We keep getting asked by food and drink packers for an automatic machine that stacks their cartons on pallets, and I'd like us to have our own. Plan on 20 a year, with a build cost around $120,000. We're a steel fabrication shop: no budget for moulds or dies, and we can't machine a big frame once it's welded.

Cartons arrive single file on the customer's overhead line, 3.1 m above the floor, at 25 a minute. The biggest are 500 x 330 x 300 high and 30 kg. They go on the standard 1016 x 1219 x 140 wooden pallet with notched stringers, in patterns that need some cartons turned. Rate it for a 227 kg layer and a 1360 kg finished load including the pallet, up to 1.8 m high. Full pallets leave at 550 mm, to match the pallet lines these sites have. A truck driver drops in a stack of ten empties (25 kg each) and the machine should feed itself from there. Sites are dry and indoors, running two shifts, with 480 V three-phase at 30 A and 6 bar air.

Everything has to fit in 14.5 x 4.2 m of floor under a 5.2 m ceiling, weigh less than 8.5 t, and need no pit. One person looks after it and must be able to reach the cartons safely to clear a jam. A raised load mustn't come down if part of its drive breaks, and a fitter must be able to lock it up before working underneath. Nobody should be able to walk in where pallets go in or out while things are moving; use ISO 13855 for the distances.

**Design reasoning**

**Bringing the pallet to the cartons**

The cartons are already at 3.1 m. Forming layers near the floor would mean lifting only 227 kg at a time, but first the cartons must come down about 2.5 m. A belt at 15° needs 9 m for that, out of 14.5 m. A robot could pick from the high line, but the arm would be a large bought item in a $120,000 machine, and we'd be fabricating only its fences. So I form each layer at 3090 mm, drop it on the pallet and lower the pallet one layer at a time. The price is a hoist for the full load.

The infeed runs in line with the tower. From the side, two 1.38 m belts beside a tower 2.5 m wide over its feet already make 5.3 m, against 4.2 m allowed. In line, there is room for a 1060 mm catwalk along the carton lane, its floor 150 mm below carton level.

To drop a layer I use one steel plate that slides out from under it. Two half plates would need less travel each, but the rear half would run into the table that feeds it. The single plate draws out 1350 mm into a deck overhanging the discharge conveyor, where the space is free anyway. The plate is 1440 x 1340 x 10 mm, carried along both sides. With a full layer and its own weight, 3.7 kN over 1.4 m, it sags about 6 mm. A 6 mm plate would sag about 22 mm, nearly down to the pallet, which waits only 25 mm below.

A layer drags at up to 227 x 9.81 x 0.55 = 1.2 kN. The 1.5 kW, 20:1 gearmotor gives 131 N m, or 1.7 kN at the chains' 76 mm radius. The front dam that holds the cartons back has an 80 mm cylinder, good for 2.5 kN. The layer pusher uses the same drive. Its blade lifts 360 mm, so it can return over the next rows; raised, it is 370 mm above the table and clears a 300 mm carton.

**Turning the corner without twisting a carton**

A slow metering belt (0.37 m/s) feeds a faster one (1.22 m/s), which opens gaps. Even 500 mm cartons touching end to end pass the first at 44 a minute. An air-driven paddle catches one corner of a carton to turn it. The left lane rail puts every carton 59 mm into the paddle's reach; the right rail slides, opening the lane from about 260 to 380 mm.

The row leaves at right angles. If a carton ran straight on to the cross-running rollers, they would drag its leading end sideways. So six narrow belts rise between the rollers, level with the lane and 6 mm above the rollers, pull the carton square against a backstop, then sink 20 mm. Sliding on bare steel at a friction of 0.55, a 30 kg carton would need 162 N, and the drum motor gives about 100 N (4 N m at 40 mm). The belts therefore run on ball-bearing idlers. The corner takes about 1.2 s of the 2.4 s available: 0.5 s in, 0.6 s out and 0.1 s to rise and sink.

**Holding 1.4 tonnes overhead**

I allow 250 kg for the carriage and its conveyor, so the hoist lifts (1360 + 250) x 9.81 = 15.8 kN. A 7.5 kW motor at 66:1 gives 2300 N m, which is 25 kN on 18-tooth sprockets. At 0.25 m/s the 2380 mm travel takes 9.5 s. Hydraulic rams would need a pit or a tall mast; four roller chains on two overhead shafts need neither.

The duplex drive chain breaks at 174 kN, eleven times its load. It pulls 170 mm outside the rear bearing, so the 75 mm C45 shaft sees 2.7 kN m and 65 MPa in bending. Even doubled for its keyways that is 130 MPa, and C45 of this size stands about 200 in endless turning. That bearing presses on the 80 x 120 x 5 tower beam with about 22 kN, 160 mm from the post: 3.2 kN m, about 50 MPa.

The motor's brake can't help if the chain between motor and shaft breaks. Each shaft therefore has its own bought safety catch, rated 2500 N m. Both shafts turn the same way, so their chains lift 92 mm to one side of the load's middle; the left shaft takes 55% of the load, or 800 N m. That is the standing load: the jolt as a catch locks comes on top, and must be worked out before the catches are tried. For service, two 30 mm pins slide through the guide rails under the carriage. Even at the full rated weight each would take 7.9 kN at 48 mm from the rail, or about 140 MPa.

The pallet conveyors have three chains on polyethylene strips. At a friction of 0.2 a full load needs 2.67 kN x 76 mm = 203 N m; 1.5 kW at 45:1 gives 257. The carriage's conveyor, beams and lower buffers all fit under the 550 mm chain level, so there is no pit.

Empties stand in a magazine. Tines enter the notches of the second pallet and lift the stack off the first. Even all ten pallets and about 65 kg of fork gear a side would make only 1.9 kN on each lift cylinder, which gives 3.9 kN.

**Frames that are never machined**

At 20 a year with no dies, the frame is sawn tube and laser-cut plate, bent where needed, welded and painted. Thin-walled tube also keeps the mass down. Since a welded gauge wanders, the moving parts absorb it. The sliding plate and pushers run on cam followers in plain rolled channel, with 4 mm of side play and sprung pads that hold them to one side. The carriage's polyethylene shoes sit on 1 mm shims. Ground linear rails would need machined seats and cost more.

Chain shafts are C45 bright bar with milled keyways. The belt pulleys' shafts are S355, because their end discs are welded on. Panels screw into rivet nuts where the tube is too thin to tap. Gearmotors, cylinders, bearings, chains, rollers and controls are bought.

The cabinet stands under the infeed, with an inverter for each of the 13 motors. Fixed cables run in two trays and along the frame; energy chains serve the carriage and the layer pusher's blade. The motors total 20 kW, but the pallet conveyors never run with the hoist. That leaves 15.5 kW, about 24 A at 85% efficiency and 0.9 power factor. Air is regulated to 5.5 bar.

**Putting it together and keeping it running**

The tower and forming frame come first. The carriage goes in from the rear, followed by the empty-pallet conveyor and magazine, then the hoist shafts and chains. The sliding plate enters from the front before the deck's end plate closes it in. The table, corner belts, rollers, pushers and infeed follow, then the discharge conveyor, cabinet, guards and catwalk. The floor conveyors' bearings slide 24 mm, more than one 19.05 mm chain pitch, so a worn chain can lose a pair of links. The tower's side panels unscrew for access.

**Against the brief**

- Pallet, 3.1 m infeed, 550 mm outfeed, no pit: met. The carton lane is at 3096 mm.
- Carton size: met for room. Turning the largest cartons is to be tested.
- 25 a minute: to be tested. A pallet change takes about 25 s: 3 s down, 9 s to swap pallets, 10 s up and 3 s for starts and stops. Six-carton layers waiting on the plate and the table cover about 29 s.
- 227 kg layer and 1360 kg load: the drives and the parts worked out above have margin, with 50 MPa in S235 tube and at most about 140 in C45, which yields above 300; a proof load is to be tested.
- 1.8 m load: met, with 2020 mm between chain and tower beam.
- Ten empties: met on lifting force and height, as the stack reaches 550 + 10 x 140 = 1950 mm in posts 2300 mm high. Only notched pallets will work.
- Space: met as drawn, at about 12.9 x 3.7 x 4.7 m high. The stairs and platform asked for below bring the floor to about 13.5 x 4.2 m, with no width to spare.
- Mass: budgeted at 6.5 t; adding up the pieces gives nearer 7.3 t, still under 8.5 t. The platform, gates and longer stairs must come out of the 8.5 - 7.3 = 1.2 t between. To be weighed.
- Supply: met by calculation at 30 A, and at 5.5 bar from a 6 bar line.
- Two-shift life: to be worked out for the bearings, chains and welds, then tested.
- Drive failure and locking: catches and pins are provided; a catch test under full load is still to be done. The pins hold the carriage at one height, where only about 0.7 m of stack, pallet included, fits under the plate; a taller load has to leave first. With a broken drive it can't, so the guide rails need more pin holes, down to 1.8 - 0.7 = 1.1 m lower, and a way to ease a stuck carriage onto them has to be worked out. None of this list's changes is in the model below yet; all but the curtain's, which awaits its measurement, hold up its release. A catch can't replace a broken lift chain: the other chain on that shaft then takes up to 8.8 kN and the carriage leans on its shoes. A switch at each anchor must stop the hoist when a chain goes slack, and the shoes must be worked out for that lean.
- Guarding: light curtains cover both openings. At the exit, a 0.17 s stop needs 2000 x 0.17 = 340 mm, and there are about 355 to the nearest part of the carriage, its gearbox. That margin is thin, so stopping time must be measured. Above 355 / 2000 = 0.177 s, the curtain must move outward. The loading end has about 375 mm to the conveyor's chains, so its stopping time must be measured against that, and reaching over its curtain's 2070 mm top is to be checked too.
- Reach for jams: met for distance beside the two infeed belts, with the lane's middle 1274 - 770 = 504 mm from the catwalk and a stop button on its rail. The belts can be reached while running, so any gap that could draw a hand in must be covered. Missed further on: the turner and the corner lie behind screwed guards, and the far end of a row is 1.9 m from the catwalk, with no platform on that side. Those guards must become gates whose switches stop the machine, and the far side needs a railed platform with a ladder up to it, and the same gates between it and the machine, in the 4.2 - 3.7 = 0.5 m of width left. The rail takes some of that, so room to work there must be checked; if it's too tight, the catwalk must give up part of its 1060 mm. The stairs are steep at 47°, to save floor length, and need checking against local rules. With 1.6 m of length to spare, each going must grow from 195 to 240 mm, which gives 41° for 13 x 45 = 585 mm.
- Cost: not costed; the parts list must be priced against the $120,000 before release. Stock sections, channel tracks, the single plate and shared drives serve it.

The tower, forming frame and catwalk must travel in sections, and their site joints still need detailing.

design.py (build123d, millimetres) builds the pieces and their assembly, and ends with product, the parts list, where each made piece names the folder of its shop programs. Part 1 of 8:

FILE: design.py
"""High-level case palletizer: infeed, row and layer forming, stripper plate, chain hoist, pallet conveyors, stairs and catwalk.
x runs across the machine, y from the tower's front face back to the infeed, z up. Cases and pallets travel toward -y."""

import math
from functools import cache, wraps
from itertools import groupby
from types import SimpleNamespace

from build123d import *


def box(w, h, wall):
    """Hollow section. Along X, w lies in y; along Y, in z; along Z, in x."""
    return {"type": "box", "w": w, "h": h, "wall": wall, "r": 2 * wall}


# Stock sections
POST_TUBE = box(180, 100, 5)
HEADER_TUBE = box(80, 120, 5)
SIDE_TUBE = box(100, 150, 4)
BEAM_TUBE = box(100, 100, 5)
GIRDER_TUBE = box(120, 80, 4)
MID_RAIL_TUBE = box(80, 160, 3)
SILL_TUBE = box(100, 40, 3)
JAMB_TUBE = box(80, 40, 3)
LEG_TUBE = box(80, 80, 4)
CROSS_TUBE = box(80, 80, 6)
LIGHT_TUBE = box(80, 80, 3)
TIE_TUBE = box(50, 50, 3)
GUIDE_TUBE = box(50, 50, 4)
CHAIN_RAIL_TUBE = box(50, 80, 3)
BRIDGE_TUBE = box(80, 60, 6)
TRANSFER_TUBE = box(80, 70, 4)
DAM_TUBE = box(80, 50, 4)
LIFT_TUBE = box(80, 120, 4)
WALK_SIDE_TUBE = box(140, 50, 3)
WALK_END_TUBE = box(50, 140, 3)
RAIL_TUBE = box(38, 38, 2)
RAIL_POST_TUBE = box(38, 38, 4)
TRACK_CHANNEL = {"type": "channel", "w": 51, "h": 28, "wall": 6}
STRINGER_CHANNEL = {"type": "channel", "w": 200, "h": 38, "wall": 5}
PULLEY_PIPE = {"type": "tube", "d": 76, "wall": 4}
SUPPORT_PIPE = {"type": "tube", "d": 60, "wall": 3}
SIGN_PIPE = {"type": "tube", "d": 89, "wall": 3}
SHAFT_BAR = {"type": "round", "d": 30}
CONVEYOR_BAR = {"type": "round", "d": 40}
HOIST_BAR = {"type": "round", "d": 75}
WEAR_BAR = {"type": "rect", "w": 6, "h": 30}
KEEPER_BAR = {"type": "rect", "w": 3, "h": 25}
TOE_BAR = {"type": "rect", "w": 100, "h": 5}
FACING_BAR = {"type": "rect", "w": 8, "h": 160}
SHOE_BAR = {"type": "rect", "w": 140, "h": 80}
WEB, PLATE, PAD, SLAB, SKIN = 5, 10, 15, 20, 2  # formed frames, tapped plates, bearing pads, seats of studs, panels
M5, M6, M8, M10, M12, M16 = 5.5, 6.6, 9, 11, 13.5, 17.5  # clearance holes; a tapped hole has its nominal size
RIVET_HOLE = 9  # for an M6 rivet nut, where a wall is too thin to tap
SIDES = (-1, 1)

# Standard parts
LIGHT_SHAFT = SimpleNamespace(bar=SHAFT_BAR, d=SHAFT_BAR["d"], key=(8, 7), seat=4, sleeve=50, bolts=117, house=40, flange=13, boss=31, ring=44, long=40)  # DIN 6885 key; two-bolt flange bearing, series 206
HEAVY_SHAFT = SimpleNamespace(bar=CONVEYOR_BAR, d=CONVEYOR_BAR["d"], key=(12, 8), seat=5, sleeve=60, bolts=144, house=50, flange=14, boss=36, ring=56, long=51)  # series 208
BEARING_EAR, KEYWAY_DEPTH, TAKE_UP = 15, 3.3, (-4, 20)  # a shaft is taken up by more than a chain's pitch, so that a pair of links can come out
JACK_SIZE, JACK_OFF, JACK_GAP, JACK_LENGTH = (35, 40), 12, 20, 70  # a tapped block and its M10 screw
BLOCK_HEIGHT, BLOCK_BOLTS, BLOCK_FOOT, BLOCK_HOLE, BLOCK_PAD = 83, 217, 28, 25, 25  # UCP215
ROLLER_CHAIN = SimpleNamespace(pitch=9.525, high=9, wide=12, tooth=4.3)  # ANSI 35
PULL_CHAIN = SimpleNamespace(pitch=19.05, high=18, wide=26, tooth=11, teeth=25)  # ANSI 60
LIFT_CHAIN = SimpleNamespace(pitch=31.75, high=30, wide=40, tooth=17.5, teeth=18, rows=(0, 35.8))  # ANSI 100, and the rows of 100-2
LINK_COUNTS = {"conveyor": 294, "carriage": 148, "stripper": 188, "layer pusher": 206, "row pusher": 112, "lift": 184, "hoist drive": 58}
PULL_R, LIFT_R, ROLLER_R, BED_DRIVE_R = 76, 91.5, 18.4, 36.5  # pitch radii of 25, 18, 12 and 24 teeth
KEY_AT, KEY_LENGTH, SET_SCREW_AT = 10.5, 28, 17  # from the plane of the teeth
LIFT_KEY_AT, LIFT_KEY_LENGTH, LIFT_SCREW_AT = 18.5, 70, 30  # DIN 6885 20 x 12
DUPLEX_KEY_AT, DUPLEX_SCREW_AT, DUPLEX_HUB = 35, 63, 78
REDUCER_HALF, WORM_OFFSET, REDUCER_TOP, REDUCER_SCREWS, REDUCER_FEET = 70, 75, 150, 120, (45, 85)
DRIVE_GAP, ARM_T, ARM_EYE, DRIVE_KEY_LENGTH, BED_FLANGE = 95, 6, (170, -70), 80, 35
FOLLOWER_D, FOLLOWER_WIDTH, STUD_D, STUD_LENGTH, STUD_PITCH, STUD_HOLE = 38, 23, 15.875, 38, 25.4 / 18, 15.9  # cam follower CF 1-1/2, stud 5/8-18 UNF
FOLLOWER_PLAY = 4  # at each track, for the tolerance of a welded gauge
ROLLER_AXLE = 11.1  # 7/16 in hexagon
LINK_DROP, LINK_HOLES = 12, (38.1, 19.05)  # ANSI 60 K-2 attachment: its face from the pitch line, and its four holes across and along the chain
ANCHOR_FACE, ANCHOR_HOLES = 20, (63.5, 31.75)  # ANSI 100 K-2 attachment
STOP_CYLINDER = SimpleNamespace(bore=40, stroke=100, wide=130, thick=60, rod=20, rows=(25, 125))
DAM_CYLINDER = SimpleNamespace(bore=50, stroke=125, wide=150, thick=60, rod=25, rows=(25, 125))
FRONT_CYLINDER = SimpleNamespace(bore=80, stroke=125, wide=200, thick=90, rod=30, rows=(25, 125))
RAKE_CYLINDER = SimpleNamespace(bore=50, stroke=360, wide=150, thick=60, rod=25, rows=(25, 125))
LIFT_CYLINDER = SimpleNamespace(bore=100, stroke=200, wide=230, thick=110, rod=36, rows=(25, 125))
POPUP_CYLINDER = SimpleNamespace(bore=80, stroke=20, wide=200, thick=90, rod=30, rows=(20, 70))
CYLINDER_DEAD, TOOL_FACE = 70, 18
LINEAR_GUIDE = SimpleNamespace(rod=40, wide=110, thick=60, long=220, screws=(-35, 35), rows=(25, 175))
SWITCH_GAP, SWITCH_TRIP, FINAL_TRIP = 4.5, 15, 5  # an inductive switch's air gap, and how far before a buffer it and the final limit trip
PALLET_WIDTH, PALLET_NOTCH_Y = 1016, 343  # GMA 40 x 48 in; its stringers' two notches are 229 long and 51 high
MOTOR_RPM, AIR_PRESSURE = 1750, 0.55
EFFICIENCY = {6: 0.9, 7.5: 0.88, 15: 0.82, 20: 0.8, 25: 0.77, 45: 0.7, 66: 0.85}  # by ratio; the hoist's takes in its chains and shoes
GEARING = {"conveyor": (1.5, 45), "table": (0.75, 15), "belt": (0.75, 7.5), "metering": (0.75, 25), "pusher": (1.5, 20), "row": (1.1, 15), "bed": (0.75, 7.5), "drum": (0.14, 6), "hoist": (7.5, 66)}  # kW and ratio


def centres(chain, loop):
    """The distance between two like sprockets, which a loop's count of links sets."""
    return round((LINK_COUNTS[loop] - chain.teeth) * chain.pitch / 2)


# Tower
TOWER_X, POST_IN, POST_TOP, FOOT_T = 1180, 1000, 3200, 15
TOWER_DEPTH = 2100
FOOT_SIZE, FOOT_OUT, FOOT_ANCHORS = 220, 70, (140, 75)  # the anchors stand outside the panels
POST_X, POST_YS = (TOWER_X + POST_IN) / 2, (50, TOWER_DEPTH - 50)
BEAM_YS, BEARING_BEAM_TOP = (40, TOWER_DEPTH - 40), 2690
SIDE_BEAM_X, SILL_TOP, FLOOR_TOP = 1105, FOOT_T + 40, FOOT_T + 100
OPENING_X, GUARD_WIDTH, PANEL_BOTTOM, PANEL_TOP, PANEL_SLOT = 610, 80, 60, 2880, (770, 815)
JAMB_XS, PANEL_SCREW_ZS = (OPENING_X + 40, POST_IN - 40), (200, 1350, 2450)
DOOR_WIDTH, DOOR_SCREWS, MULLION_X = 1020, (-480, 496), TOWER_X - 25
DOOR_Y = TOWER_DEPTH / 2 - DOOR_WIDTH / 2 - 2
MID_RAIL_Z, REAR_PANEL_ZS, REAR_PANEL_HIGH, REAR_SCREWS = 1730, (1302, 2146), 842, (1040, 360)
SIGN_Y, SIGN_PIPE_Z, SIGN_PIPE_X, SIGN_SIZE, SIGN_Z, SIGN_STRAP_X = -130, 2962, 760, (850, 310), 2745, 380
APRON_Y, APRON_T, MUTING_AT, MUTING_YS = 35, 3, (-POST_IN - 10, 720), (150, 380)  # behind the opening

HOIST_Y, HOIST_TRAVEL, HOIST_X, HOIST_Z = 1120, 2380, 840, BEARING_BEAM_TOP + BLOCK_PAD + BLOCK_HEIGHT
LIFT_YS, SYNC_Y, HOIST_DRIVE_Y, IDLER_Z = (HOIST_Y - 450, HOIST_Y + 450), 2140, 2212, HOIST_Z - centres(LIFT_CHAIN, "lift")
BAR_Y, BAR_X, BAR_Z, FLOOR_BEAM_Y, BUFFER_AT = 580, 975, 250, 550, (560, 560)
GUIDE_X, SHOE_ZS, SHOE_SCREWS, SHOE_BASE, SHOE_CHEEK, SHOE_LENGTH, SHOE_SLOT = 1055, (170, 385), 116, 25, 45, 60, (52.8, 34.6)
SHIM_T = 4  # a shoe runs 1.4 off each face of its rail; its shims are set to the gauge as welded
CHEEK_WIDTH, CHEEK_ZS = 140, (SHOE_ZS[0] - 45, SHOE_ZS[1] + 45)
HOIST_SWITCH_ZS, HOIST_SWITCH_AT = (CHEEK_ZS[0] + SWITCH_TRIP, CHEEK_ZS[1] + HOIST_TRAVEL - SWITCH_TRIP), (982, 95)
PALLET_EYE_AT = (GUIDE_X + 25, 1800, 602)  # the pallet's tail passes it 70 before it stands under the layer
MOTOR_BEAM_YS, HOIST_MOTOR_HEIGHT, HOIST_MOTOR_Z = (2365, 2650), 200, HOIST_Z - centres(LIFT_CHAIN, "hoist drive")
MOTOR_JACK = 66  # the motor stands on four screws, and is let down by up to 35 to tighten its chain
MOTOR_BEAM_TOP = HOIST_MOTOR_Z - HOIST_MOTOR_HEIGHT - MOTOR_JACK - BLOCK_PAD
MOTOR_RAIL_Y, MOTOR_RAIL_LENGTH, MOTOR_RAIL_ZS, MOTOR_RAIL_SCREWS = 2355, 510, (210, MOTOR_BEAM_TOP - 60), 400
IDLER_TAKE_UP, ANCHOR_TAKE_UP, ANCHOR_PLATE = (-32, 4), 32, (90, 56)
TIMING_IDLER_AT, TIMING_DROPS, TIMING_BRACKET_T = (HOIST_X - 300, 52), (45, 195), 8  # in the slack strand: x and drop as new, and the ends of its slot
CATCH_Y, CATCH_DROP, CATCH_D, CATCH_LENGTH = BEAM_YS[0] + 40 + BLOCK_PAD, HOIST_Z - BEARING_BEAM_TOP + 60, 260, 96
PIN_Z, PIN_XS, PIN_TRAVEL, PIN_HOLE, COLLAR = 1900, (GUIDE_X - 24, 1275), 65, 31, (54, 15)
KEEPER_X, KEEPER_DROP, BUSH_D, BUSH_FLANGE = TOWER_X - 3, 50, 38, 12
TROUGH_SIZE, TROUGH_T, CARRIER_D = (100, 50, 2000), 3, 40  # guides an energy chain
TROUGH_BOTTOM, CARRIER_TOP, CARRIER_BEND, CARRIER_END, TOW_X, TOW_Z = 300, 1550, 75, 50, -975, 340

# Pallet conveyors
PALLET_LEVEL, STRANDS, CONVEYOR_X, CONVEYOR_BOTTOM, CONVEYOR_TOP = 550, (-410, 0, 410), 455, 300, 530
CONVEYOR_Z = PALLET_LEVEL - PULL_R - PULL_CHAIN.high / 2
CHAIN_RAIL_TOP = PALLET_LEVEL - PULL_CHAIN.high - WEAR_BAR["w"]
FLOOR_RUN, CARRIAGE_RUN, FLOOR_NOSE, CARRIAGE_NOSE, RAIL_SETBACK = centres(PULL_CHAIN, "conveyor"), centres(PULL_CHAIN, "carriage"), 125, 109, 95
STRIP_SCREWS_IN = (50, 200)  # a wear strip is fixed where the chain runs on, and is free to grow from there
DISCHARGE_Y, EMPTY_Y, CONVEYOR_LEG_X, CONVEYOR_LEG_ZS, LEG_PLATE_T = -2275, 1955, 410, (44, 370), 16
CONVEYOR_LEG_YS = {"discharge conveyor": (-2410, 200), "empty conveyor": (2300, 4380)}
RUNG_YS, RETURN_RUNG_YS, RETURN_TOP = (-1100, -370, 370, 1100), (-1000, 0, 1000), CONVEYOR_Z - PULL_R - PULL_CHAIN.high / 2 - 1
PALLET_GUIDE_X, PALLET_GUIDE_TOP, PALLET_GUIDE_LENGTH, PALLET_GUIDE_FLARE, PALLET_GUIDE_LUGS = PALLET_WIDTH / 2 + 10, 610, 1000, (15, 100), (-350, 0, 350)
PALLET_GUIDE_YS = {"hoist conveyor": HOIST_Y, "empty conveyor": 2360}
ANCHOR_OUT, END_TUBE_HOLES, SIDE_HOLE = 100, (-295, 0, 295), (55, 365)
INFILL_X, INFILL_WIDTH, INFILL_T, INFILL_SCREWS = 205, 370, 3, (176, 1000)
INFILL_DROP, LOZENGE, LOZENGE_PITCH, LOZENGE_COLUMNS, LOZENGE_ROWS = 77, (18, 4.5, 1.5), 28, 12, (31, 59)
EYE_Y, EYE_X, EYE_ARM_Z, EYE_POST_ZS, REFLECTOR_AT = -2150, 725, 425, (385, 815), (-530, -2395, 665)
EYE_Z, SWIVEL_AT = EYE_POST_ZS[1] - 40, (0, 34, 14)

# Deck, stripper and dams
DECK_X, DECK_FRONT, DECK_BOTTOM, DECK_TOP, DECK_FLANGE, DECK_SEAM, END_PLATE_T = 940, -944, 3010, 3550, 60, 3220, 8
DECK_SLOT, BUMPER_XS, BUMPER_BOLTS, BUMPER_Z, CLEAT_X, CLEAT_ZS = (1780, 25, 3130), (-710, -368, 368, 710), 96, 3170, 915, (3060, 3180, 3260, 3500)
NAMEPLATE_SIZE, NAMEPLATE_Z, NAMEPLATE_SCREWS = (790, 155), 3390, 760
END_PLATE_HOLES = (-780, -365, 365, 780), 3055
GUSSET_SIZE, GUSSET_Y, GUSSET_SCREW_YS = (150, 440), -900, (-865, -825)
LOOP_Y, LOOP_TOP, LOOP_BOTTOM = -915, (1120, 3510), (1065, 3040)
DECK_RAIL_X, DECK_RAIL_YS, DECK_RAIL_TOP = 910, (-200, 1450), 4230
SUPPORT_Y, SUPPORT_Z, SUPPORT_X = -570, 3040, 670
CASE_LEVEL = 3090
STRIPPER_SIZE, STRIPPER_TRAVEL, STRIPPER_FOLLOWERS, STRIPPER_LINK_Y = (1440, 1340), 1350, (-620, -210, 210, 620), 620
TRACK_X, CHAIN_X, FOLLOWER_UP, STOP_LENGTH = STRIPPER_SIZE[0] / 2 + FOLLOWER_WIDTH + FOLLOWER_PLAY + TRACK_CHANNEL["wall"], 750, 25, 40
STRIPPER_PADS, CHAIN_GUARD_X, CHAIN_GUARD_YS, CHAIN_GUARD_ZS, CHAIN_GUARD_SCREWS = (-415, 415), 695, (-890, 900), (3110, 3290), ((-600, 50, 700), 3272)
STRIPPER_Z, STRIPPER_Y, STRIPPER_GAP = CASE_LEVEL + LINK_DROP + PULL_R, DECK_FRONT + ARM_T + REDUCER_TOP, 150
STRIPPER_IDLER_Y = STRIPPER_Y + centres(PULL_CHAIN, "stripper")
DAM_LENGTH, DAM_HIGH, DAM_T, DAM_SEAT, SIDE_DAM_X, FRONT_DAM_Y, DAM_BACK, FACING_SCREWS = 1000, 200, 4, 3190, 635, 380, 12, (-450, -150, 150, 450)
DAM_BEAM_Y = FRONT_DAM_Y - 110
TRANSFER_SCREWS, TRANSFER_Y, TRANSFER_WIDTH, STACK_EYE_X, STACK_EYE_Z = (-550, 0, 550), TOWER_DEPTH - 50, 1340, 100, 3032

PUSHER_BEAM_YS, PUSHER_BEAM_HIGH, PUSHER_TRACK_Z, PUSHER_FOLLOWERS = (1560, 4580), 300, 3565, 70
BRIDGE_X = DECK_X - WEB - TRACK_CHANNEL["wall"] - FOLLOWER_PLAY - FOLLOWER_WIDTH - SLAB
BRIDGE_Z = PUSHER_TRACK_Z + FOLLOWER_UP + 2
PUSHER_Z = BRIDGE_Z + 30 + LINK_DROP + PULL_R
PUSHERS = {name: SimpleNamespace(home=home, travel=travel, shafts=(tail - centres(PULL_CHAIN, name), tail)) for name, home, travel, tail in (("layer pusher", 3340, 1500, 3390), ("row pusher", 4340, 700, 4420))}
RAKE_Y, RAKE_Z, RAKE_LENGTH, ROW_BLADE_LENGTH, ROW_ARM_X, BLADE_BOTTOM = PUSHERS["layer pusher"].home - 85, 3628, 1200, 1110, 400, CASE_LEVEL + 10
RAKE_GUIDES, TIE_YS, TIE_TOP = 300, (PUSHER_BEAM_YS[0] + 25, 3480, PUSHER_BEAM_YS[1] - 25), DECK_TOP + PUSHER_BEAM_HIGH + 50
HOOD_XS, HOOD_SCREWS, HOOD_T = (400, 1215), (450, 850), 3
RAKE_PLATE_BACK = RAKE_Y + RAKE_CYLINDER.thick / 2 + PAD
RAKE_CARRIER_X, RAKE_CARRIER_Y, RAKE_CARRIER_BEND, RAKE_TOW_X, RAKE_TOW_ZS = 180, 2600, 100, 103, (3760, 3805)
RAKE_CARRIER_ZS = (TIE_TOP + TROUGH_T + CARRIER_D / 2, TIE_TOP + TROUGH_T + CARRIER_D / 2 + 2 * RAKE_CARRIER_BEND)

FRAME_TOP, GIRDER_TOP, GIRDER_X, FRAME_END, INFEED_END, INFEED_LEFT, CROSS_END = 2937, 2857, 1140, 4310, 8340, 660, 1222
FRAME_LEG_YS, INFEED_LEG_YS, LOADING_Y, LANE_X = (2650, 4270), (7250, 8300), 5040, 770
LANE_UP = 6  # the infeed lane is level with the pop-up belts when they are raised
BELT_RUN, BELT_T, BELT_NOSE, BELT_BOLTS, BELT_BOLT_OUT, GUIDE_TOP = 1380, 3, 55, (270, 1110), 28, 3137
PULLEY_D, V_GUIDE, V_GROOVE, BED_HIGH, RIB_YS = 100, (13, 8), 18, 25, (-380, 380)  # over the lagging; a K13 guide under each belt runs in a groove
PULLEY_Z = CASE_LEVEL - BELT_T - PULLEY_D / 2
TABLE_HALF, LANE_HALF, PULLEY_IN = 670, 290, 35
BELTS = {"layer table": SimpleNamespace(x=0, y=2220, up=0, half=TABLE_HALF), "spacing belt": SimpleNamespace(x=LANE_X, y=5380, up=LANE_UP, half=LANE_HALF), "metering belt": SimpleNamespace(x=LANE_X, y=6900, up=LANE_UP, half=LANE_HALF)}
LANE_GUIDE_X, LANE_GUIDE_YS, LANE_GUIDE_FLARE, LANE_GUIDE_TRAVEL = 130, (5450, 7800), (12, 520), 120  # from the lane's middle; the left rail brings each case 59 into the turner's reach
LANE_ARMS, LANE_ARM_END, LANE_ARM_SCREWS, LANE_EYE_Z = (("spacing belt", 5560), ("spacing belt", 6300), ("metering belt", 7600)), LANE_HALF + 55, (305, 328), CASE_LEVEL + 25
ROLLER_D, ROLLER_PITCH, BED_WIDTH, BED_CHAIN_X, BED_DRIVE_Z, BED_BOLT_IN = 60, 90, 620, 20, 2995, 37
ROLLER_Z, RIDER_D, RIDER_WIDTH, RIDER_OFF, RIDER_Z, KEEPER_Z = CASE_LEVEL - ROLLER_D / 2, 40, 28, 90, 3000, CASE_LEVEL - 5
ROW_BED = SimpleNamespace(face=4305, first=-570, count=20, drive=290, bolts=(-435, 555, 1095), top=CASE_LEVEL - 3)
TURN_BED = SimpleNamespace(face=570, first=4355, count=11, drive=4640, bolts=(4490, 5120), top=GUIDE_TOP)
ROW_Y = ROW_BED.face - BED_WIDTH / 2
ROW_TUBE_YS = (ROW_BED.face - BED_WIDTH + BED_BOLT_IN, ROW_BED.face - BED_BOLT_IN)
FENCE_XS, FENCE_BOLT_OUT, CASE_STOP_AT, TURNER_AT = (-615, 1180), 28, (-497, ROW_Y, 2900), (575, 4880, 3210 + LANE_UP)
BED_ENDS, ROW_FRONT, ROW_EYE_Y, ROW_EYE_Z = (40, 35), ROW_BED.face - BED_WIDTH - WEB, 3780, CASE_LEVEL + 60
ROW_EYE_WINDOW = 30  # the row eye looks through the raised case stop
BACKSTOP_XS, BACKSTOP_ZS = (575, 1175), (3068, 3240)
POPUP_XS = [ROW_BED.first + ROLLER_PITCH * (k - 0.5) for k in range(ROW_BED.count - 6, ROW_BED.count)]  # between the last rollers
POPUP_AT, POPUP_BASE, POPUP_REACH, POPUP_BLADE_T = (sum(POPUP_XS) / len(POPUP_XS), 3985, 2867), (560, 220), 268, 4
POPUP_BELT, POPUP_WHEEL_D, POPUP_WHEEL_WIDTH, DRUM_D, DRUM_LENGTH, DRUM_Z, DRUM_BOLTS = (10, 2), 36, 12, 80, 500, 2950, (265, 33)
POPUP_FLOOR, POPUP_WHEEL_Z = POPUP_AT[2] + TOOL_FACE + PLATE, CASE_LEVEL + LANE_UP - POPUP_CYLINDER.stroke - POPUP_BELT[1] - POPUP_WHEEL_D / 2
POPUP_WHEEL_YS = [-POPUP_REACH, *[ROLLER_PITCH * k for k in range(-2, 3)], POPUP_REACH]  # each belt turns round the outer idlers, and carries the case on those between
POPUP_SNUB_Y, POPUP_SNUB_Z = 55, 3005  # two idlers on each belt's back wrap it round the drum

# Pallet magazine
MAGAZINE_X, MAGAZINE_YS, MAGAZINE_TOP, MAGAZINE_Y, MAGAZINE_TIE_ZS = PALLET_WIDTH / 2 + 52, (3125, 4200), 2300, 3700, (960, 2250)
LIFT_AT, LIFT_BEAM_Z, FORK_X, FORK_SHELF_T, TINE_WIDTH, TINE_Z = (790, 640), 440, 730, 12, 120, PALLET_LEVEL + 25
FORK_Z = LIFT_AT[1] + TOOL_FACE + FORK_SHELF_T + DAM_CYLINDER.thick / 2
MAGAZINE_GUARD_ZS = (150, 1250, 2350)
LIFT_GUIDES, FORK_GUIDES = 330, 200
FLARE_ANGLE, FLARE_LENGTH, FLARE_RIB_ZS = 20, 170, (700, 1450, 2200)  # opens 58 a side
CURTAIN_POST_X, CURTAIN_POST_TOP, REAR_STOP_Z, GAP_STRIP = -GIRDER_X - SKIN, 2400, 1300, (78, 1860)

# Cabinet and fittings
CABINET_XS, CABINET_YS, CABINET_ZS = (780, 1180), (4400, 5800), (90, 1990)  # inside
DEVICES = {  # size across, up and deep, then the places on the back plate
    "inverter": ((90, 180, 140), [(4495 + 95 * k, 1650) for k in range(12)]),
    "hoist inverter": ((130, 260, 180), [(5670, 1610)]),
    "controller": ((420, 150, 140), [(4720, 1200)]),
    "control breaker": ((54, 90, 75), [(4970, 1200)]),
    "drive breaker": ((54, 90, 75), [(5490, 1200)]),
    "power supply": ((100, 130, 120), [(5060, 1200)]),
    "safety relay": ((110, 110, 115), [(5190, 1200)]),
    "contactor": ((55, 100, 110), [(5320, 1200), (5400, 1200), (5560, 905)]),
    "isolator": ((160, 220, 150), [(5650, 1200)]),
    "terminal row": ((1000, 60, 50), [(5000, 850)]),
    "filter fan": ((220, 220, 100), [(5200, 400)]),
}
CABINET_FACE, FAN_D, CABINET_FLANGE, CABINET_ANCHORS = CABINET_XS[0] + 3, 190, 45, (735, 1245)
GASKET, COVER_X, COVER_OPEN, COVER_RIBS, VENT_Z, VENT_SIZE = (20, 5), CABINET_XS[1] + 3.5, 110, (510, 840), 1600, 250
HINGE_AT, LATCH_Y, HANDLE_SOCKET, HANDLE_SCREWS = (COVER_X + SKIN + 6, CABINET_YS[0] - 8), CABINET_YS[1] + 15, 28, 48
FITTING_X, FITTING_ZS, FITTING_SCREWS, FITTING_SIZE = CABINET_XS[1] - 20, (340, 1740), 50, (4, 66)  # of the hinges on one end and the latches on the other
MOTOR_LEADS = ("discharge conveyor", "hoist conveyor", "empty conveyor", "stripper shaft", "layer pusher shaft", "row pusher shaft", "layer table", "row rollers", "turning rollers", "spacing belt", "metering belt", "popup belts", "hoist")
SIGNAL_LEADS = ("valves", "dump valve", "stop station", "curtain 1", "curtain 2", "muting eye 1", "muting eye 2", "discharge eye", "hoist switch 1", "hoist switch 2", "final limit", "stripper switch 1", "stripper switch 2",
                "catch 1", "stack eye", "catch 2", "beacon", "pin switch 1", "row eye", "pusher switch 1", "pusher switch 2", "pusher switch 3", "pusher switch 4", "pin switch 2", "corner eye", "spacing eye",
                "rear station", "touch screen", "curtain 3", "pallet eye", "curtain 4", "frame earth", "catwalk earth")
MOTOR_RISERS = {name: (CABINET_FACE + 20 + 11 * k, y, 1740) for k, (name, (y, _)) in enumerate(zip(MOTOR_LEADS, DEVICES["inverter"][1] + DEVICES["hoist inverter"][1]))}
SIGNAL_RISERS = {name: (CABINET_FACE + 152 + 5 * k, 4520 + 30 * (7 * k % len(SIGNAL_LEADS)), DEVICES["terminal row"][1][0][1]) for k, name in enumerate(SIGNAL_LEADS)}
MAINS_RISER, LEAD_GLAND, MAINS_GLAND = (CABINET_FACE + 100, 5770, 1420), 20, 32
RESISTOR_SIZE, RESISTOR_AT, RESISTOR_GLAND = (200, 400, 120), (5620, 600), (5738, 950)  # outside, on the cabinet's back
EARTH_YS, EARTH_Z, EARTH_POST_Z = (4650, 4750), 680, 2100  # studs in the cabinet's back and cover, and on the posts beside it
BOND_X, BOND_Z = 490, 180  # earth straps from the sills to the floor conveyors' legs
POPUP_BOND_OFF, POPUP_BOND_DOWN = -170, -55  # a strap from the pop-up's plate to its moving base; its studs from the cylinder's top
LEAD_RISERS = [*MOTOR_RISERS.values(), *SIGNAL_RISERS.values()]
TRAY_XS, TRAY_YS, TRAY_LEVEL, CROSS_TRAY_YS, CROSS_LEVEL, TRAY_HIGH = (780, 1100), (2620, 4420), 2560, (2400, 2610), 2460, 60
HOLE_YS, HOLE_Z, VALVES, VALVE_PITCH, VALVE_TURN, MANIFOLD_WIDTH = (300, 1300), 3400, 11, 19, 2850, 220
STOP_AT, LOCKOUT_AT = (-1115, 1530), (-1135, 1140)
CURTAIN_SCREWS, CURTAIN_Z, REAR_CURTAIN_Z = 2000, 1545, 1085  # the beams begin 10 over the chains, and 100 over the floor
CURTAIN_SLOT = 6  # one of each bar's two lugs is slotted along it
AIR_PLATE_Y, MANIFOLD_AT, REGULATOR_AT, DUMP_AT = FRAME_LEG_YS[0] + 40, (890, 2200), (1045, 2110), (1040, 2300)

# Stairs and catwalk
RISE, GOING, TREADS, STAIR_X, STAIR_WIDTH, FIRST_NOSE, TREAD_DEPTH = 210, 195, 13, 1915, 762, -3900, 280
TREAD_BOLTS, TREAD_BOLT_DOWN, STRINGER_UP, STAIR_TIE_AT = (85, 175), 45, 10, (-3790, 95)
RAIL = RAIL_TUBE["w"]
HANDRAIL_OUT = STAIR_WIDTH / 2 + STRINGER_CHANNEL["h"] + RAIL / 2
HANDRAIL_UP, KNEE_RAIL_UP, STAIR_POST_DOWN, HANDLE_Y, HANDLE_ZS = 880, 330, 315, -4220, (620, 670, 1050)
WALK_Z, WALK_FRONT, WALK_LENGTH, WALK_XS, WALK_T = RISE * (TREADS + 1), FIRST_NOSE + GOING * TREADS, 9960, (1274, 2334), 3
STAIR_POST_YS = (-3672, -2502, WALK_FRONT - RAIL / 2)
WALK_UNDER, WALK_X, WALK_WIDTH = WALK_Z - WALK_T - 140, sum(WALK_XS) / 2, WALK_XS[1] - WALK_XS[0]
WALK_POST_YS, FLOOR_PLATES = ((800, 6000, 8500), (-400, 2300, 6000, 8500)), 5
RAIL_TOP, KNEE_RAIL_Z, RAIL_PITCH, RAIL_BAYS, RAIL_STARTS = 4040, 3480, 1620, 6, (-1180, WALK_FRONT + RAIL / 2)
BASE_RAIL_YS, BASE_Z, BASE_TIE_Y = (-3690, -2300), 170, -3150
SCREEN_AT = (WALK_XS[0], RAIL_STARTS[0] + 5 * RAIL_PITCH, 3800)
GUARD_POSTS, DECK_GUARD_HIGHS, DECK_GUARD_ZS, DECK_GUARD_SCREWS = (1, 2, 3, 4), (400, 490), (3255, 3750), (45, 170)  # beside the hoist and the pushers

STEEL, BRIGHT, POLYETHYLENE = "mild steel S235", "steel C45", "HDPE"
GREY, LIGHT_GREY, DARK_GREY, YELLOW, BEIGE, BLUE_GREEN = "#8e9192 paint", "#aaabab paint", "#454848 paint", "#dfb814 paint", "#c9c3b4 paint", "#2a4852 paint"
LEFT, RIGHT, FRONT, BACK, UP, DOWN = (-1, 0, 0), (1, 0, 0), (0, -1, 0), (0, 1, 0), (0, 0, 1), (0, 0, -1)
ACROSS = {"X": Plane.YZ, "Y": Plane.ZX, "Z": Plane.XY}
CUT = Mode.SUBTRACT
PIECES = {}


def piece(**facts):
    """Enters a piece in the parts list, under the name of its function."""
    def enter(build):
        folder = build.__name__.removeprefix("make_")
        name = folder.replace("_", " ").capitalize()
        PIECES[name] = facts if "bought" in facts else {"folder": folder, "material": STEEL, "finish": GREY, **facts}

        @cache
        @wraps(build)
        def named():
            return Part(build().wrapped, label=name)
        return named
    return enter


def bought(name, finish, grams=None, material="steel", **facts):
    return piece(bought=name, finish=finish, material=material, **({"grams": grams} if grams else {}), **facts)


def thread(d, start, end, male=False, pitch=None):
    return {"male": male, "d": d, "pitch": pitch or {5: 0.8, 6: 1, 8: 1.25, 10: 1.5, 12: 1.75, 16: 2}[d], "from": list(start), "to": list(end)}


def on(point, way, across=None):
    """The place at a point whose z axis is way, and whose x axis is across."""
    return Plane(point, x_dir=across, z_dir=way).location


def nose_z(y):
    """Height of the line through the treads' noses."""
    return RISE + (y - FIRST_NOSE) * RISE / GOING


# Features, each added to the piece that is being built

def block(xs, ys, zs, mode=Mode.ADD):
    with Locations((min(xs), min(ys), min(zs))):
        Box(abs(xs[1] - xs[0]), abs(ys[1] - ys[0]), abs(zs[1] - zs[0]), align=Align.MIN, mode=mode)


def both(half):
    return -half, half


def rod(axis, d, start, end, through=(0, 0, 0), mode=Mode.ADD):
    with Locations(Pos(through) * ACROSS[axis].offset((start + end) / 2).location):
        Cylinder(d / 2, abs(end - start), mode=mode)


def holes(axis, d, spots, length=40):
    with Locations(*[Pos(spot) * ACROSS[axis].location for spot in spots]):
        Cylinder(d / 2, length, mode=CUT)


def countersinks(way, spots, depth):
    """For ISO 10642 M6."""
    with Locations(*[on(spot, way) for spot in spots]):
        CounterSinkHole(M6 / 2, 6.8, depth, counter_sink_angle=90)


def stock(section, axis, start, end):
    with BuildSketch(ACROSS[axis].offset(start)) as outline:
        if "d" in section:
            Circle(section["d"] / 2)
            if "wall" in section:
                Circle(section["d"] / 2 - section["wall"], mode=CUT)
        elif section["type"] == "box":
            RectangleRounded(section["w"], section["h"], section["r"])
            RectangleRounded(section["w"] - 2 * section["wall"], section["h"] - 2 * section["wall"], section["r"] - section["wall"], mode=CUT)
        elif section["type"] == "channel":
            Rectangle(section["w"], section["h"], align=(Align.CENTER, Align.MIN))
            with Locations((0, section["wall"])):
                Rectangle(section["w"] - 2 * section["wall"], section["h"], align=(Align.CENTER, Align.MIN), mode=CUT)
        else:
            Rectangle(section["w"], section["h"])
    extrude(outline.sketch, end - start)


def plate(axis, thickness, centre, size, radius=3, mode=Mode.ADD):
    """A cut plate across the axis, with rounded corners; size is in the order of x, y, z."""
    with BuildSketch(Plane(Pos(centre) * ACROSS[axis].location)) as outline:
        RectangleRounded(*(size[::-1] if axis == "Y" else size), radius)
    extrude(outline.sketch, thickness / 2, both=True, mode=mode)


def profile(axis, corners, start, end, radius=0):
    """A prism along the axis; corners are in the order of x, y, z."""
    with BuildSketch(ACROSS[axis].offset(start)) as outline:
        Polygon(*[c[::-1] if axis == "Y" else c for c in corners], align=None)
        if radius:
            fillet(outline.vertices(), radius)
    extrude(outline.sketch, end - start, dir=ACROSS[axis].z_dir)


def bent(axis, line, thickness, start, end):
    """Sheet that is folded about the axis; line is its outside, in the order of x, y, z, and all its bends turn one way."""
    outside = [Vector(*(c[::-1] if axis == "Y" else c)) for c in line]
    runs = [(b - a).normalized() for a, b in zip(outside, outside[1:])]
    inward = [runs[0].cross(runs[1]).normalized().cross(run) for run in runs]
    inside = [p + (a + b) * thickness / (1 + a.dot(b)) for p, a, b in zip(outside, inward[:1] + inward, inward + inward[-1:])]
    radius = thickness * (1 if thickness < 6 else 1.5)
    with BuildSketch(ACROSS[axis].offset(start)) as outline:
        Polygon(*outside, *inside[::-1], align=None)
        for corners, r in ((inside, radius), (outside, radius + thickness)):
            fillet([outline.vertices().sort_by_distance(c)[0] for c in corners[1:-1]], r)
    extrude(outline.sketch, end - start, dir=ACROSS[axis].z_dir)


def hexagon(flats, start, end, axis="Z", spots=((0, 0),), mode=Mode.ADD):
    with BuildSketch(ACROSS[axis].offset(start)) as outline:
        with Locations(*spots):
            RegularPolygon(flats / 2, 6, major_radius=False)
    extrude(outline.sketch, end - start, mode=mode)


def keyseats(d, width, depth, seats):
    """Along the underside of a shaft that lies along X; seats are (middle, length)."""
    with BuildSketch(Plane.XY.offset(depth - d / 2)) as outline:
        for middle, length in seats:
            with Locations((middle, 0)):
                SlotOverall(length, width)
    extrude(outline.sketch, -d / 2, mode=CUT)


def teeth(chain, radius, x=0):
    count = round(math.pi / math.asin(chain.pitch / 2 / radius))
    tip, root = radius + 0.4 * chain.high, radius - 0.3 * chain.pitch
    with BuildSketch(Plane.YZ.offset(x)) as outline:
        Polygon(*[Vector(r, 0).rotate(Axis.Z, 360 * (k + part) / count) for k in range(count) for r, part in ((root, -0.3), (tip, -0.08), (tip, 0.08), (root, 0.3))], align=None)
    extrude(outline.sketch, chain.tooth / 2, both=True)


def wrap(wheels, grow):
    """The outline round wheels (y, z, radius), which are listed anticlockwise; one with a negative radius presses in from outside."""
    corners = []
    for (ya, za, ra), (yb, zb, rb) in zip(wheels, wheels[1:] + wheels[:1]):
        out = math.atan2(zb - za, yb - ya) - math.acos((ra - rb) / math.hypot(yb - ya, zb - za))
        corners.append([Vector(y, z) + Vector(math.cos(out), math.sin(out)) * (r + grow) for y, z, r in ((ya, za, ra), (yb, zb, rb))])
    with BuildSketch() as outline:
        with BuildLine():
            for (a, b), (c, _) in zip(corners, corners[1:] + corners[:1]):
                Line(a, b)
                TangentArc(b, c, tangent=b - a)
        make_face()
    return outline.sketch


def band(wheels, inner, outer, width, x=0):
    extrude(Plane.YZ.offset(x) * (wrap(wheels, outer) - wrap(wheels, inner)), width / 2, both=True)


# Families of pieces

def length_of(section, axis, start, end):
    with BuildPart() as part:
        stock(section, axis, start, end)
    return part.part


def mitred(section, place, *ends):
    """A length along z of its place, sawn at two planes (point, way into the length) of the machine's frame."""
    with BuildPart() as part:
        stock(section, "Z", -500, 4500)
        for point, way in ends:
            split(bisect_by=Plane(place.inverse() * on(point, way)), keep=Keep.TOP)
    return part.part


def chain_loop(chain, wheels, passed=(), links=True, rows=(0,)):
    """An endless chain about X, with a gap between its rollers at each inner link."""
    with BuildPart() as part:
        band(wheels, -chain.high / 2, chain.high / 2, chain.wide + rows[-1], rows[-1] / 2)
        for x in rows:
            for y, z, radius in [wheel for wheel in (*wheels, *passed) if wheel[2] > 0]:
                rod("X", 2 * radius + 0.8 * chain.high + 0.1, x - chain.tooth / 2 - 0.2, x + chain.tooth / 2 + 0.2, (0, y, z), CUT)
            if links:
                path = wrap(wheels, 0).wire()
                count = round(path.length / chain.pitch / 2)
                with Locations(*[Plane.YZ.offset(x).location * on(path @ (k / count), UP, path % (k / count)) for k in range(count)]):
                    Box(chain.pitch * 1.1, chain.high * 1.3, chain.tooth + 2, mode=CUT)
    return part.part


def sprocket(chain, radius, bore, hub, hub_end, key, screw, rows=(0,)):
    """Finished bore with keyway (width, depth) and a set screw (size, place)."""
    with BuildPart() as part:
        for x in rows:
            teeth(chain, radius, x)
        rod("X", hub, 0, hub_end)
        rod("X", bore, -hub_end, hub_end, mode=CUT)
        block(both(hub_end), both(key[0] / 2), (0, -bore / 2 - key[1]), CUT)
        rod("Z", screw[0], 0, hub / 2, (screw[1], 0, 0), CUT)
    return part.part


def parallel_key(d, width, height, depth, length):
    with BuildPart() as part:
        with BuildSketch(Plane.XY.offset(depth - d / 2)):
            SlotOverall(length, width)
        extrude(amount=-height)
    return part.part


def cross_shaft(half, sprockets=(), gap=None, size=LIGHT_SHAFT):
    """Between frames whose outsides are half from the middle; with a gap, it runs on through a reducer on the left."""
    with BuildPart() as part:
        stock(size.bar, "X", -half - (gap + 2 * REDUCER_HALF + 20 if gap else size.long), half + size.long)
        seats = [(x + KEY_AT, KEY_LENGTH) for x in sprockets] + ([(-half - gap - REDUCER_HALF, DRIVE_KEY_LENGTH)] if gap else [])
        if seats:
            keyseats(size.d, size.key[0], size.seat, seats)
    return part.part


def hex_bolt(d, length):
    flats, high = {6: (10, 4), 8: (13, 5.3), 10: (16, 6.4), 12: (18, 7.5), 16: (24, 10), 20: (30, 12.5)}[d]
    with BuildPart() as part:
        hexagon(flats, 0, high)
        rod("Z", d, -length, 0)
    return part.part


def washer(bore, d, thickness):
    with BuildPart() as part:
        rod("Z", d, 0, thickness)
        rod("Z", bore, 0, thickness, mode=CUT)
    return part.part


def hex_nut(d, thin=False):
    flats, high = {6: (10, 5.2), 10: (16, 8.4), 12: (18, 10.8), STUD_D: (23.8, 13.9), 16: (24, 14.8), 20: (30, 18)}[d]
    high = d / 2 if thin else high
    with BuildPart() as part:
        hexagon(flats, 0, high)
        rod("Z", d, 0, high, mode=CUT)
    return part.part


def socket_screw(d, length, head):
    """head: the outline (radius, z) from the shank up to the top."""
    with BuildPart() as part:
        with BuildSketch(Plane.XZ):
            Polygon((0, -length), (d / 2, -length), *head, (0, head[-1][1]), align=None)
        revolve(axis=Axis.Z)
        with BuildSketch(Plane.XY.offset(head[-1][1])):
            RegularPolygon(0.3 * d, 6, major_radius=False)
        extrude(amount=-0.35 * d, mode=CUT)
    return part.part


def button_screw(d, length):
    rim = 0.875 * d if d > 5 else 4.75
    return socket_screw(d, length, [(d / 2, 0), (rim, 0), (rim, 0.15 * d), (0.4 * d, 0.55 * d)])


def cap_screw(d, length):
    rim = {5: 4.25, 6: 5, 8: 6.5, 10: 8}[d]
    return socket_screw(d, length, [(d / 2, 0), (rim, 0), (rim, d)])


def worm_gearmotor(brake=False, flange=False, size=LIGHT_SHAFT):
    """The output lies along X, the worm above it, and the motor points to +y."""
    motor = (0, 0, WORM_OFFSET)
    face = REDUCER_HALF + BED_FLANGE * flange
    with BuildPart() as part:
        block(both(REDUCER_HALF), both(110), (-100, REDUCER_TOP))
        fillet(part.edges().filter_by(Axis.X), 10)
        rod("Y", 90, -118, 0, motor)  # worm bearing cap
        rod("X", 130, -REDUCER_HALF - 6, 0)  # output bearing cap
        rod("Y", 120, 110, 225, motor)  # coupling housing
        rod("Y", 176, 225, 270, motor)  # NEMA 56C face
        rod("Y", 160, 270, 540, motor)
        with BuildSketch(Plane.ZX.offset(270)):
            with Locations((WORM_OFFSET, 0)), PolarLocations(80, 18):
                Rectangle(14, 5)
        extrude(amount=270)
        rod("Y", 176, 540, 600, motor)  # fan cowl
        if brake:
            rod("Y", 130, 600, 640, motor)
            rod("Y", 170, 640, 760, motor)
        block(both(45), (300, 410), (WORM_OFFSET - 140, WORM_OFFSET - 60))  # terminal box
        if flange:
            rod("X", 150, REDUCER_HALF, face)
        rod("X", size.sleeve + 0.1, -face - 6, face, mode=CUT)
        holes("X", 8, [(face, y, 0) for y in both(REDUCER_SCREWS / 2)])
        holes("Z", 12, [(REDUCER_FEET[0], y, REDUCER_TOP) for y in both(REDUCER_FEET[1])], 50)
    return part.part


def reducer_threads(face=REDUCER_HALF):
    return [thread(8, (face, y, 0), (face - 20, y, 0)) for y in both(REDUCER_SCREWS / 2)] + [thread(12, (REDUCER_FEET[0], y, REDUCER_TOP), (REDUCER_FEET[0], y, REDUCER_TOP - 25)) for y in both(REDUCER_FEET[1])]


def hollow_output(size=LIGHT_SHAFT):
    with BuildPart() as part:
        rod("X", size.sleeve, -REDUCER_HALF - 22, REDUCER_HALF)
        rod("X", size.d, *both(100), mode=CUT)
        block(both(100), both(size.key[0] / 2), (0, -size.d / 2 - KEYWAY_DEPTH), CUT)
        rod("Z", 8, 0, size.sleeve / 2, (-REDUCER_HALF - 13, 0, 0), CUT)
    return part.part


def output_thread(size=LIGHT_SHAFT):
    return [thread(8, (-REDUCER_HALF - 13, 0, size.sleeve / 2), (-REDUCER_HALF - 13, 0, size.d / 2))]


def cylinder_screws(size):
    return [(x, 0, -z) for x in both(size.bore / 2 + 6.5) for z in size.rows]


def tool_screws(size):
    return both(size.wide / 2 - 20)


def cylinder_body(size):
    """A guided air cylinder: its stroke is along z, and it is screwed down on its -y side."""
    length = size.stroke + CYLINDER_DEAD
    with BuildPart() as part:
        block(both(size.wide / 2), both(size.thick / 2), (-length, 0))
        chamfer(part.edges().filter_by(Axis.Z), 4)
        rod("Z", size.bore, -length + 20, -length + 40 + size.stroke, mode=CUT)
        rod("Z", 20.1, -40, 0, mode=CUT)
        holes("Z", size.rod + 0.1, [(x, 0, 0) for x in tool_screws(size)], 2 * length)
        holes("Y", 10.5, cylinder_screws(size), size.thick)
    return part.part


def cylinder_slide(size):
    length = size.stroke + CYLINDER_DEAD
    with BuildPart() as part:
        block(both(size.wide / 2), both(size.thick / 2 - 2), (2, TOOL_FACE))
        for x in tool_screws(size):
            rod("Z", size.rod, -length, 2, (x, 0, 0))
        rod("Z", 20, -length + 20, 2)
        rod("Z", size.bore - 0.1, -length + 20, -length + 40)
        holes("Z", 8, [(x, 0, TOOL_FACE) for x in tool_screws(size)])
    return part.part


def tool_threads(size):
    return [thread(8, (x, 0, TOOL_FACE), (x, 0, TOOL_FACE - 20)) for x in tool_screws(size)]


def guide_screws(middle=0):
    return [(middle + x, 0, -z) for x in LINEAR_GUIDE.screws for z in LINEAR_GUIDE.rows]


def flange_screws(span):
    """In the end flanges of two linear guides that stand span to either side."""
    return [middle + x for middle in both(span) for x in LINEAR_GUIDE.screws]


def guide_housing():
    """A linear guide, placed like a cylinder: a plain bush lies in each end of its housing."""
    with BuildPart() as part:
        block(both(LINEAR_GUIDE.wide / 2), both(LINEAR_GUIDE.thick / 2), (-LINEAR_GUIDE.long, 0))
        chamfer(part.edges().filter_by(Axis.Z), 4)
        rod("Z", LINEAR_GUIDE.rod + 0.1, -LINEAR_GUIDE.long, 0, mode=CUT)
        holes("Y", 10.5, guide_screws(), LINEAR_GUIDE.thick)
    return part.part


def guide_rod(stroke):
    """It fills both bushes at the end of its stroke."""
    with BuildPart() as part:
        block(both(LINEAR_GUIDE.wide / 2 - 5), both(LINEAR_GUIDE.thick / 2 - 2), (2, TOOL_FACE))
        rod("Z", LINEAR_GUIDE.rod, -LINEAR_GUIDE.long - stroke, 2)
        holes("Z", 8, [(x, 0, TOOL_FACE) for x in LINEAR_GUIDE.screws])
    return part.part


def cylinder_plate(size, xs, zs, thickness=PLATE, guides=None):
    """The tapped plate that a cylinder and its two linear guides are screwed to, drawn in the cylinder's frame."""
    with BuildPart() as part:
        plate("Y", thickness, (sum(xs) / 2, -size.thick / 2 - thickness / 2, sum(zs) / 2), (xs[1] - xs[0], zs[1] - zs[0]))
        holes("Y", 10, cylinder_screws(size) + (guide_screws(-guides) + guide_screws(guides) if guides else []), 200)
    return part.part


def take_up(d, spots, upright=False, travel=TAKE_UP):
    """Slots in a web that lies across X, by which a chain or belt is tightened. Their travel counts away from y = 0, or upward."""
    middle = sum(travel) / 2
    with BuildSketch(Plane.YZ) as outline:
        with Locations(*[(y, z + middle) if upright else (y + math.copysign(middle, y), z) for _, y, z in spots]):
            SlotCenterToCenter(travel[1] - travel[0], d, rotation=90 * upright)
    extrude(outline.sketch, 50, both=True, mode=CUT)


def bearing_holes(spots, upright, size=LIGHT_SHAFT):
    """For flange bearings on a web that lies across X."""
    take_up(size.ring, spots)
    take_up(M12, [(x, y + d * (not upright), z + d * upright) for x, y, z in spots for d in both(size.bolts / 2)])


def link_holes(across, along):
    return [(a, b) for a in both(across / 2) for b in both(along / 2)]


def device(name):
    return housing(*DEVICES[name][0])


def housing(wide, high, deep):
    """A control unit on the back plate: it stands out along x, and is screwed by its top and bottom tabs."""
    with BuildPart() as part:
        block((0, deep), both(wide / 2), both(high / 2))
        block((0, 4), both(wide / 2), both(high / 2 + 20))
        block((deep - 3, deep), both(wide / 2 - 8), (0, high / 2 - 10), CUT)
        holes("X", M5, [(0, 0, z) for z in both(high / 2 + 11)])
    return part.part


# Tower

@piece()
def make_foot_plate():
    with BuildPart() as part:
        plate("Z", FOOT_T, (FOOT_OUT / 2, 0, FOOT_T / 2), (FOOT_SIZE + FOOT_OUT, FOOT_SIZE), 10)
        holes("Z", 18, [(FOOT_ANCHORS[0], y, 0) for y in both(FOOT_ANCHORS[1])])  # for M16 anchors
    return part.part


def post(side, front):
    with BuildPart() as part:
        stock(POST_TUBE, "Z", FOOT_T, POST_TOP)
        holes("X", RIVET_HOLE, [(side * 90, (DOOR_Y + DOOR_SCREWS[0] - POST_YS[0]) * (1 if front else -1), z) for z in PANEL_SCREW_ZS])
        if not front:
            holes("Y", RIVET_HOLE, [(side * (REAR_SCREWS[0] - POST_X), 50, z + d) for z in REAR_PANEL_ZS for d in both(REAR_SCREWS[1])])
        elif side < 0:
            holes("Y", 5, [(x + POST_X, -50, z + d) for x, z in (STOP_AT, LOCKOUT_AT) for d in both(50)])
    return part.part


@piece()
def make_front_left_post():
    return post(-1, True)


@piece()
def make_front_right_post():
    return post(1, True)


@piece()
def make_rear_left_post():
    return post(-1, False)


@piece()
def make_rear_right_post():
    return post(1, False)


@piece()
def make_post_cap():
    with BuildPart() as part:
        plate("Z", WEB, (0, 0, WEB / 2), (176, 96), 8)
        holes("Z", M6, [(0, 0, 0)])  # vent
    return part.part


@piece()
def make_sill():
    with BuildPart() as part:
        stock(SILL_TUBE, "X", *both(POST_IN))
        holes("Z", RIVET_HOLE, [(BOND_X, 0, 20)], 20)
    return part.part


@piece()
def make_side_beam():
    return length_of(SIDE_TUBE, "Y", 100, TOWER_DEPTH - 100)


@piece()
def make_tower_beam():
    return length_of(HEADER_TUBE, "X", *both(POST_IN))


@piece(finish=DARK_GREY)
def make_mid_rail():
    return length_of(MID_RAIL_TUBE, "X", *both(POST_IN))


@piece()
def make_floor_beam():
    with BuildPart() as part:
        stock(BEAM_TUBE, "X", *both(SIDE_BEAM_X - 75))
        holes("Z", 12, [(x, FLOOR_BEAM_Y - BUFFER_AT[1], 50) for x in both(BUFFER_AT[0])])
    return part.part


@piece(finish=DARK_GREY)
def make_guide_rail():
    with BuildPart() as part:
        stock(GUIDE_TUBE, "Z", FLOOR_TOP, DECK_BOTTOM - 100)
        holes("X", PIN_HOLE, [(0, 0, PIN_Z)], 60)
    return part.part

@piece()
def make_mullion():
    with BuildPart() as part:
        stock(TIE_TUBE, "Z", FLOOR_TOP, DECK_BOTTOM - 100)
        holes("X", RIVET_HOLE, [(25, y, z) for y in both(TOWER_DEPTH / 2 - DOOR_Y - DOOR_SCREWS[1]) for z in PANEL_SCREW_ZS], 20)
    return part.part


@piece()
def make_jamb():
    with BuildPart() as part:
        stock(JAMB_TUBE, "Z", SILL_TOP, BEARING_BEAM_TOP - 120)
        holes("Y", RIVET_HOLE, [(0, -20, z) for z in PANEL_SCREW_ZS], 20)
        holes("Y", 5, [(0, 20, CURTAIN_Z + z) for z in both(CURTAIN_SCREWS / 2)], 20)
    return part.part


@piece()
def make_bearing_pad():
    with BuildPart() as part:
        plate("Z", BLOCK_PAD, (0, 0, BLOCK_PAD / 2), (280, 70))
        holes("Z", 20, [(x, 0, 0) for x in both(BLOCK_BOLTS / 2)], 2 * BLOCK_PAD)
    return part.part


@piece()
def make_front_panel():
    with BuildPart() as part:
        plate("Y", SKIN, ((OPENING_X + POST_IN) / 2 - 2, 0, (PANEL_BOTTOM + PANEL_TOP) / 2), (POST_IN - OPENING_X - 4, PANEL_TOP - PANEL_BOTTOM))
        holes("Y", M6, [(x, 0, z) for x in JAMB_XS for z in PANEL_SCREW_ZS])
        with BuildSketch(Plane.XZ):
            with Locations(PANEL_SLOT):
                SlotOverall(70, 26, rotation=90)  # a hand's hold
        extrude(amount=SKIN, both=True, mode=CUT)
    return part.part


@piece(finish=YELLOW)
def make_edge_guard():
    with BuildPart() as part:
        plate("Y", SKIN, (0, 0, (PANEL_BOTTOM + PANEL_TOP) / 2), (GUARD_WIDTH, PANEL_TOP - PANEL_BOTTOM))
        holes("Y", M6, [(0, 0, z) for z in PANEL_SCREW_ZS])
    return part.part


@piece(finish="black paint")
def make_apron_guard():
    """On the discharge conveyor; it closes the opening under the light curtain, below and beside it."""
    outer, beside, bottom = OPENING_X - 5, CONVEYOR_X + 45, SILL_TOP + 5
    with BuildPart() as part:
        profile("Y", [(1, bottom), (outer, bottom), (outer, CONVEYOR_TOP), (beside, CONVEYOR_TOP), (beside, CONVEYOR_TOP - 12), (CONVEYOR_X, CONVEYOR_TOP - 12), (CONVEYOR_X, CONVEYOR_BOTTOM + 12),
                      (beside, CONVEYOR_BOTTOM + 12), (beside, CONVEYOR_BOTTOM), (1, CONVEYOR_BOTTOM)], *both(APRON_T / 2), 3)
        holes("Y", 30, [(CONVEYOR_X + 35, 0, FLOOR_TOP + 15)])  # for a cable
    return part.part


@piece()
def make_muting_bracket():
    with BuildPart() as part:
        start, end = POST_YS[0] + 50, MUTING_YS[1] + 30
        plate("X", ARM_T, (-ARM_T / 2, (start + end) / 2, 0), (end - start, 40))
        holes("X", 5, [(0, y + d, 0) for y in MUTING_YS for d in both(12)])
    return part.part


def side_panel(pin=None):
    with BuildPart() as part:
        plate("X", SKIN, (0, 0, (FOOT_T + DECK_BOTTOM) / 2), (DOOR_WIDTH, DECK_BOTTOM - FOOT_T - 100))
        holes("X", M6, [(0, y, z) for y in DOOR_SCREWS for z in PANEL_SCREW_ZS])
        if pin is not None:
            holes("X", COLLAR[0] + 4, [(0, pin - DOOR_Y, PIN_Z)])  # it lifts off over the lock pin's grip
    return part.part


@piece()
def make_side_panel():
    return side_panel()


@piece()
def make_front_pin_panel():
    return side_panel(HOIST_Y - BAR_Y)


@piece()
def make_rear_pin_panel():
    return side_panel(TOWER_DEPTH - HOIST_Y - BAR_Y)


@piece(finish=DARK_GREY)
def make_rear_panel():
    with BuildPart() as part:
        plate("Y", SKIN, (0, SKIN / 2, 0), (2 * REAR_SCREWS[0] + 40, REAR_PANEL_HIGH))
        holes("Y", M6, [(x, 0, z) for x in both(REAR_SCREWS[0]) for z in both(REAR_SCREWS[1])])
    return part.part


@piece()
def make_sign_pipe_lug():
    with BuildPart() as part:
        plate("X", ARM_T, (0, (SIGN_Y - 52) / 2, SIGN_PIPE_Z - 6), (52 - SIGN_Y, 106))
    return part.part


@piece(finish="#cfd0d2 paint")
def make_sign_pipe():
    return length_of(SIGN_PIPE, "X", *both(SIGN_PIPE_X))


@piece()
def make_sign_strap():
    with BuildPart() as part:
        top, bottom = SIGN_PIPE_Z - SIGN_PIPE["d"] / 2, SIGN_Z - SIGN_SIZE[1] / 2 + 10
        plate("Y", ARM_T, (0, 0, (top + bottom) / 2), (40, top - bottom))
        holes("Y", 6, [(0, 0, SIGN_Z + z) for z in both(120)])
    return part.part


@piece(material="aluminium 5052-H32", finish="#d9d3bd paint")
def make_warning_sign():
    with BuildPart() as part:
        plate("Y", SKIN, (0, -SKIN / 2, 0), SIGN_SIZE, 8)
        holes("Y", M6, [(x, 0, z) for x in both(SIGN_STRAP_X) for z in both(120)])
    return part.part


# Deck

def deck_side(side):
    """Its web's outside lies at x = 0."""
    with BuildPart() as part:
        bent("Y", [(-side * DECK_FLANGE, DECK_BOTTOM), (0, DECK_BOTTOM), (0, DECK_TOP), (-side * DECK_FLANGE, DECK_TOP)], WEB, DECK_FRONT, TOWER_DEPTH)
        bearing_holes([(0, STRIPPER_Y, STRIPPER_Z)], True)
        holes("X", 60, [(0, y, HOLE_Z) for y in HOLE_YS])  # for cables and air lines
        if side < 0:
            holes("Z", 8, [(35, y, DECK_TOP) for y in GUSSET_SCREW_YS])
        else:
            holes("X", M6, [(0, y, CHAIN_GUARD_SCREWS[1]) for y in CHAIN_GUARD_SCREWS[0]])
    return part.part


@piece()
def make_left_deck_side():
    return deck_side(-1)


@piece()
def make_right_deck_side():
    return deck_side(1)


@piece()
def make_deck_cleat():
    with BuildPart() as part:
        plate("Y", PLATE, (0, PLATE / 2, (DECK_BOTTOM + DECK_TOP) / 2), (2 * (DECK_X - WEB - CLEAT_X), DECK_TOP - DECK_BOTTOM - 30))
        holes("Y", 8, [(0, 0, z) for z in CLEAT_ZS])
    return part.part


@piece(finish=LIGHT_GREY)
def make_deck_end_plate():
    with BuildPart() as part:
        plate("Y", END_PLATE_T, (0, -END_PLATE_T / 2, (DECK_BOTTOM + DECK_SEAM) / 2 - 2), (2 * DECK_X, DECK_SEAM - DECK_BOTTOM - 4))
        with BuildSketch(Plane.XZ):
            with Locations((0, DECK_SLOT[2])):
                RectangleRounded(*DECK_SLOT[:2], 5)
        extrude(amount=END_PLATE_T, mode=CUT)
        holes("Y", M8, [(x, 0, z) for x in both(CLEAT_X) for z in CLEAT_ZS[:2]])
        holes("Y", M10, [(x, 0, END_PLATE_HOLES[1]) for x in END_PLATE_HOLES[0]])
        holes("Y", M16, [(x + d, 0, BUMPER_Z) for x in BUMPER_XS for d in both(BUMPER_BOLTS / 2)])
    return part.part


@piece(finish=LIGHT_GREY)
def make_deck_fascia():
    with BuildPart() as part:
        bent("X", [(-3, DECK_SEAM + 4), (-3, DECK_TOP + 6), (36, DECK_TOP + 6)], 3, *both(DECK_X))
        holes("Y", M8, [(x, 0, z) for x in both(CLEAT_X) for z in CLEAT_ZS[2:]])
        holes("Y", RIVET_HOLE, [(x, 0, NAMEPLATE_Z) for x in both(NAMEPLATE_SCREWS / 2)])
    return part.part


@piece(material="aluminium 5052-H32", finish="white paint")
def make_nameplate():
    with BuildPart() as part:
        plate("Y", SKIN, (0, -SKIN / 2, 0), NAMEPLATE_SIZE, 5)
        holes("Y", M6, [(x, 0, 0) for x in both(NAMEPLATE_SCREWS / 2)])
    return part.part


@piece(finish=LIGHT_GREY)
def make_drive_bracket():
    with BuildPart() as part:
        profile("Y", [(0, 3340), (-210, 3340), (-210, 3045), (0, 3105)], 0, ARM_T, 3)
        holes("Y", M12, [(REDUCER_FEET[0] - STRIPPER_GAP - REDUCER_HALF, 0, STRIPPER_Z + z) for z in both(REDUCER_FEET[1])])
    return part.part
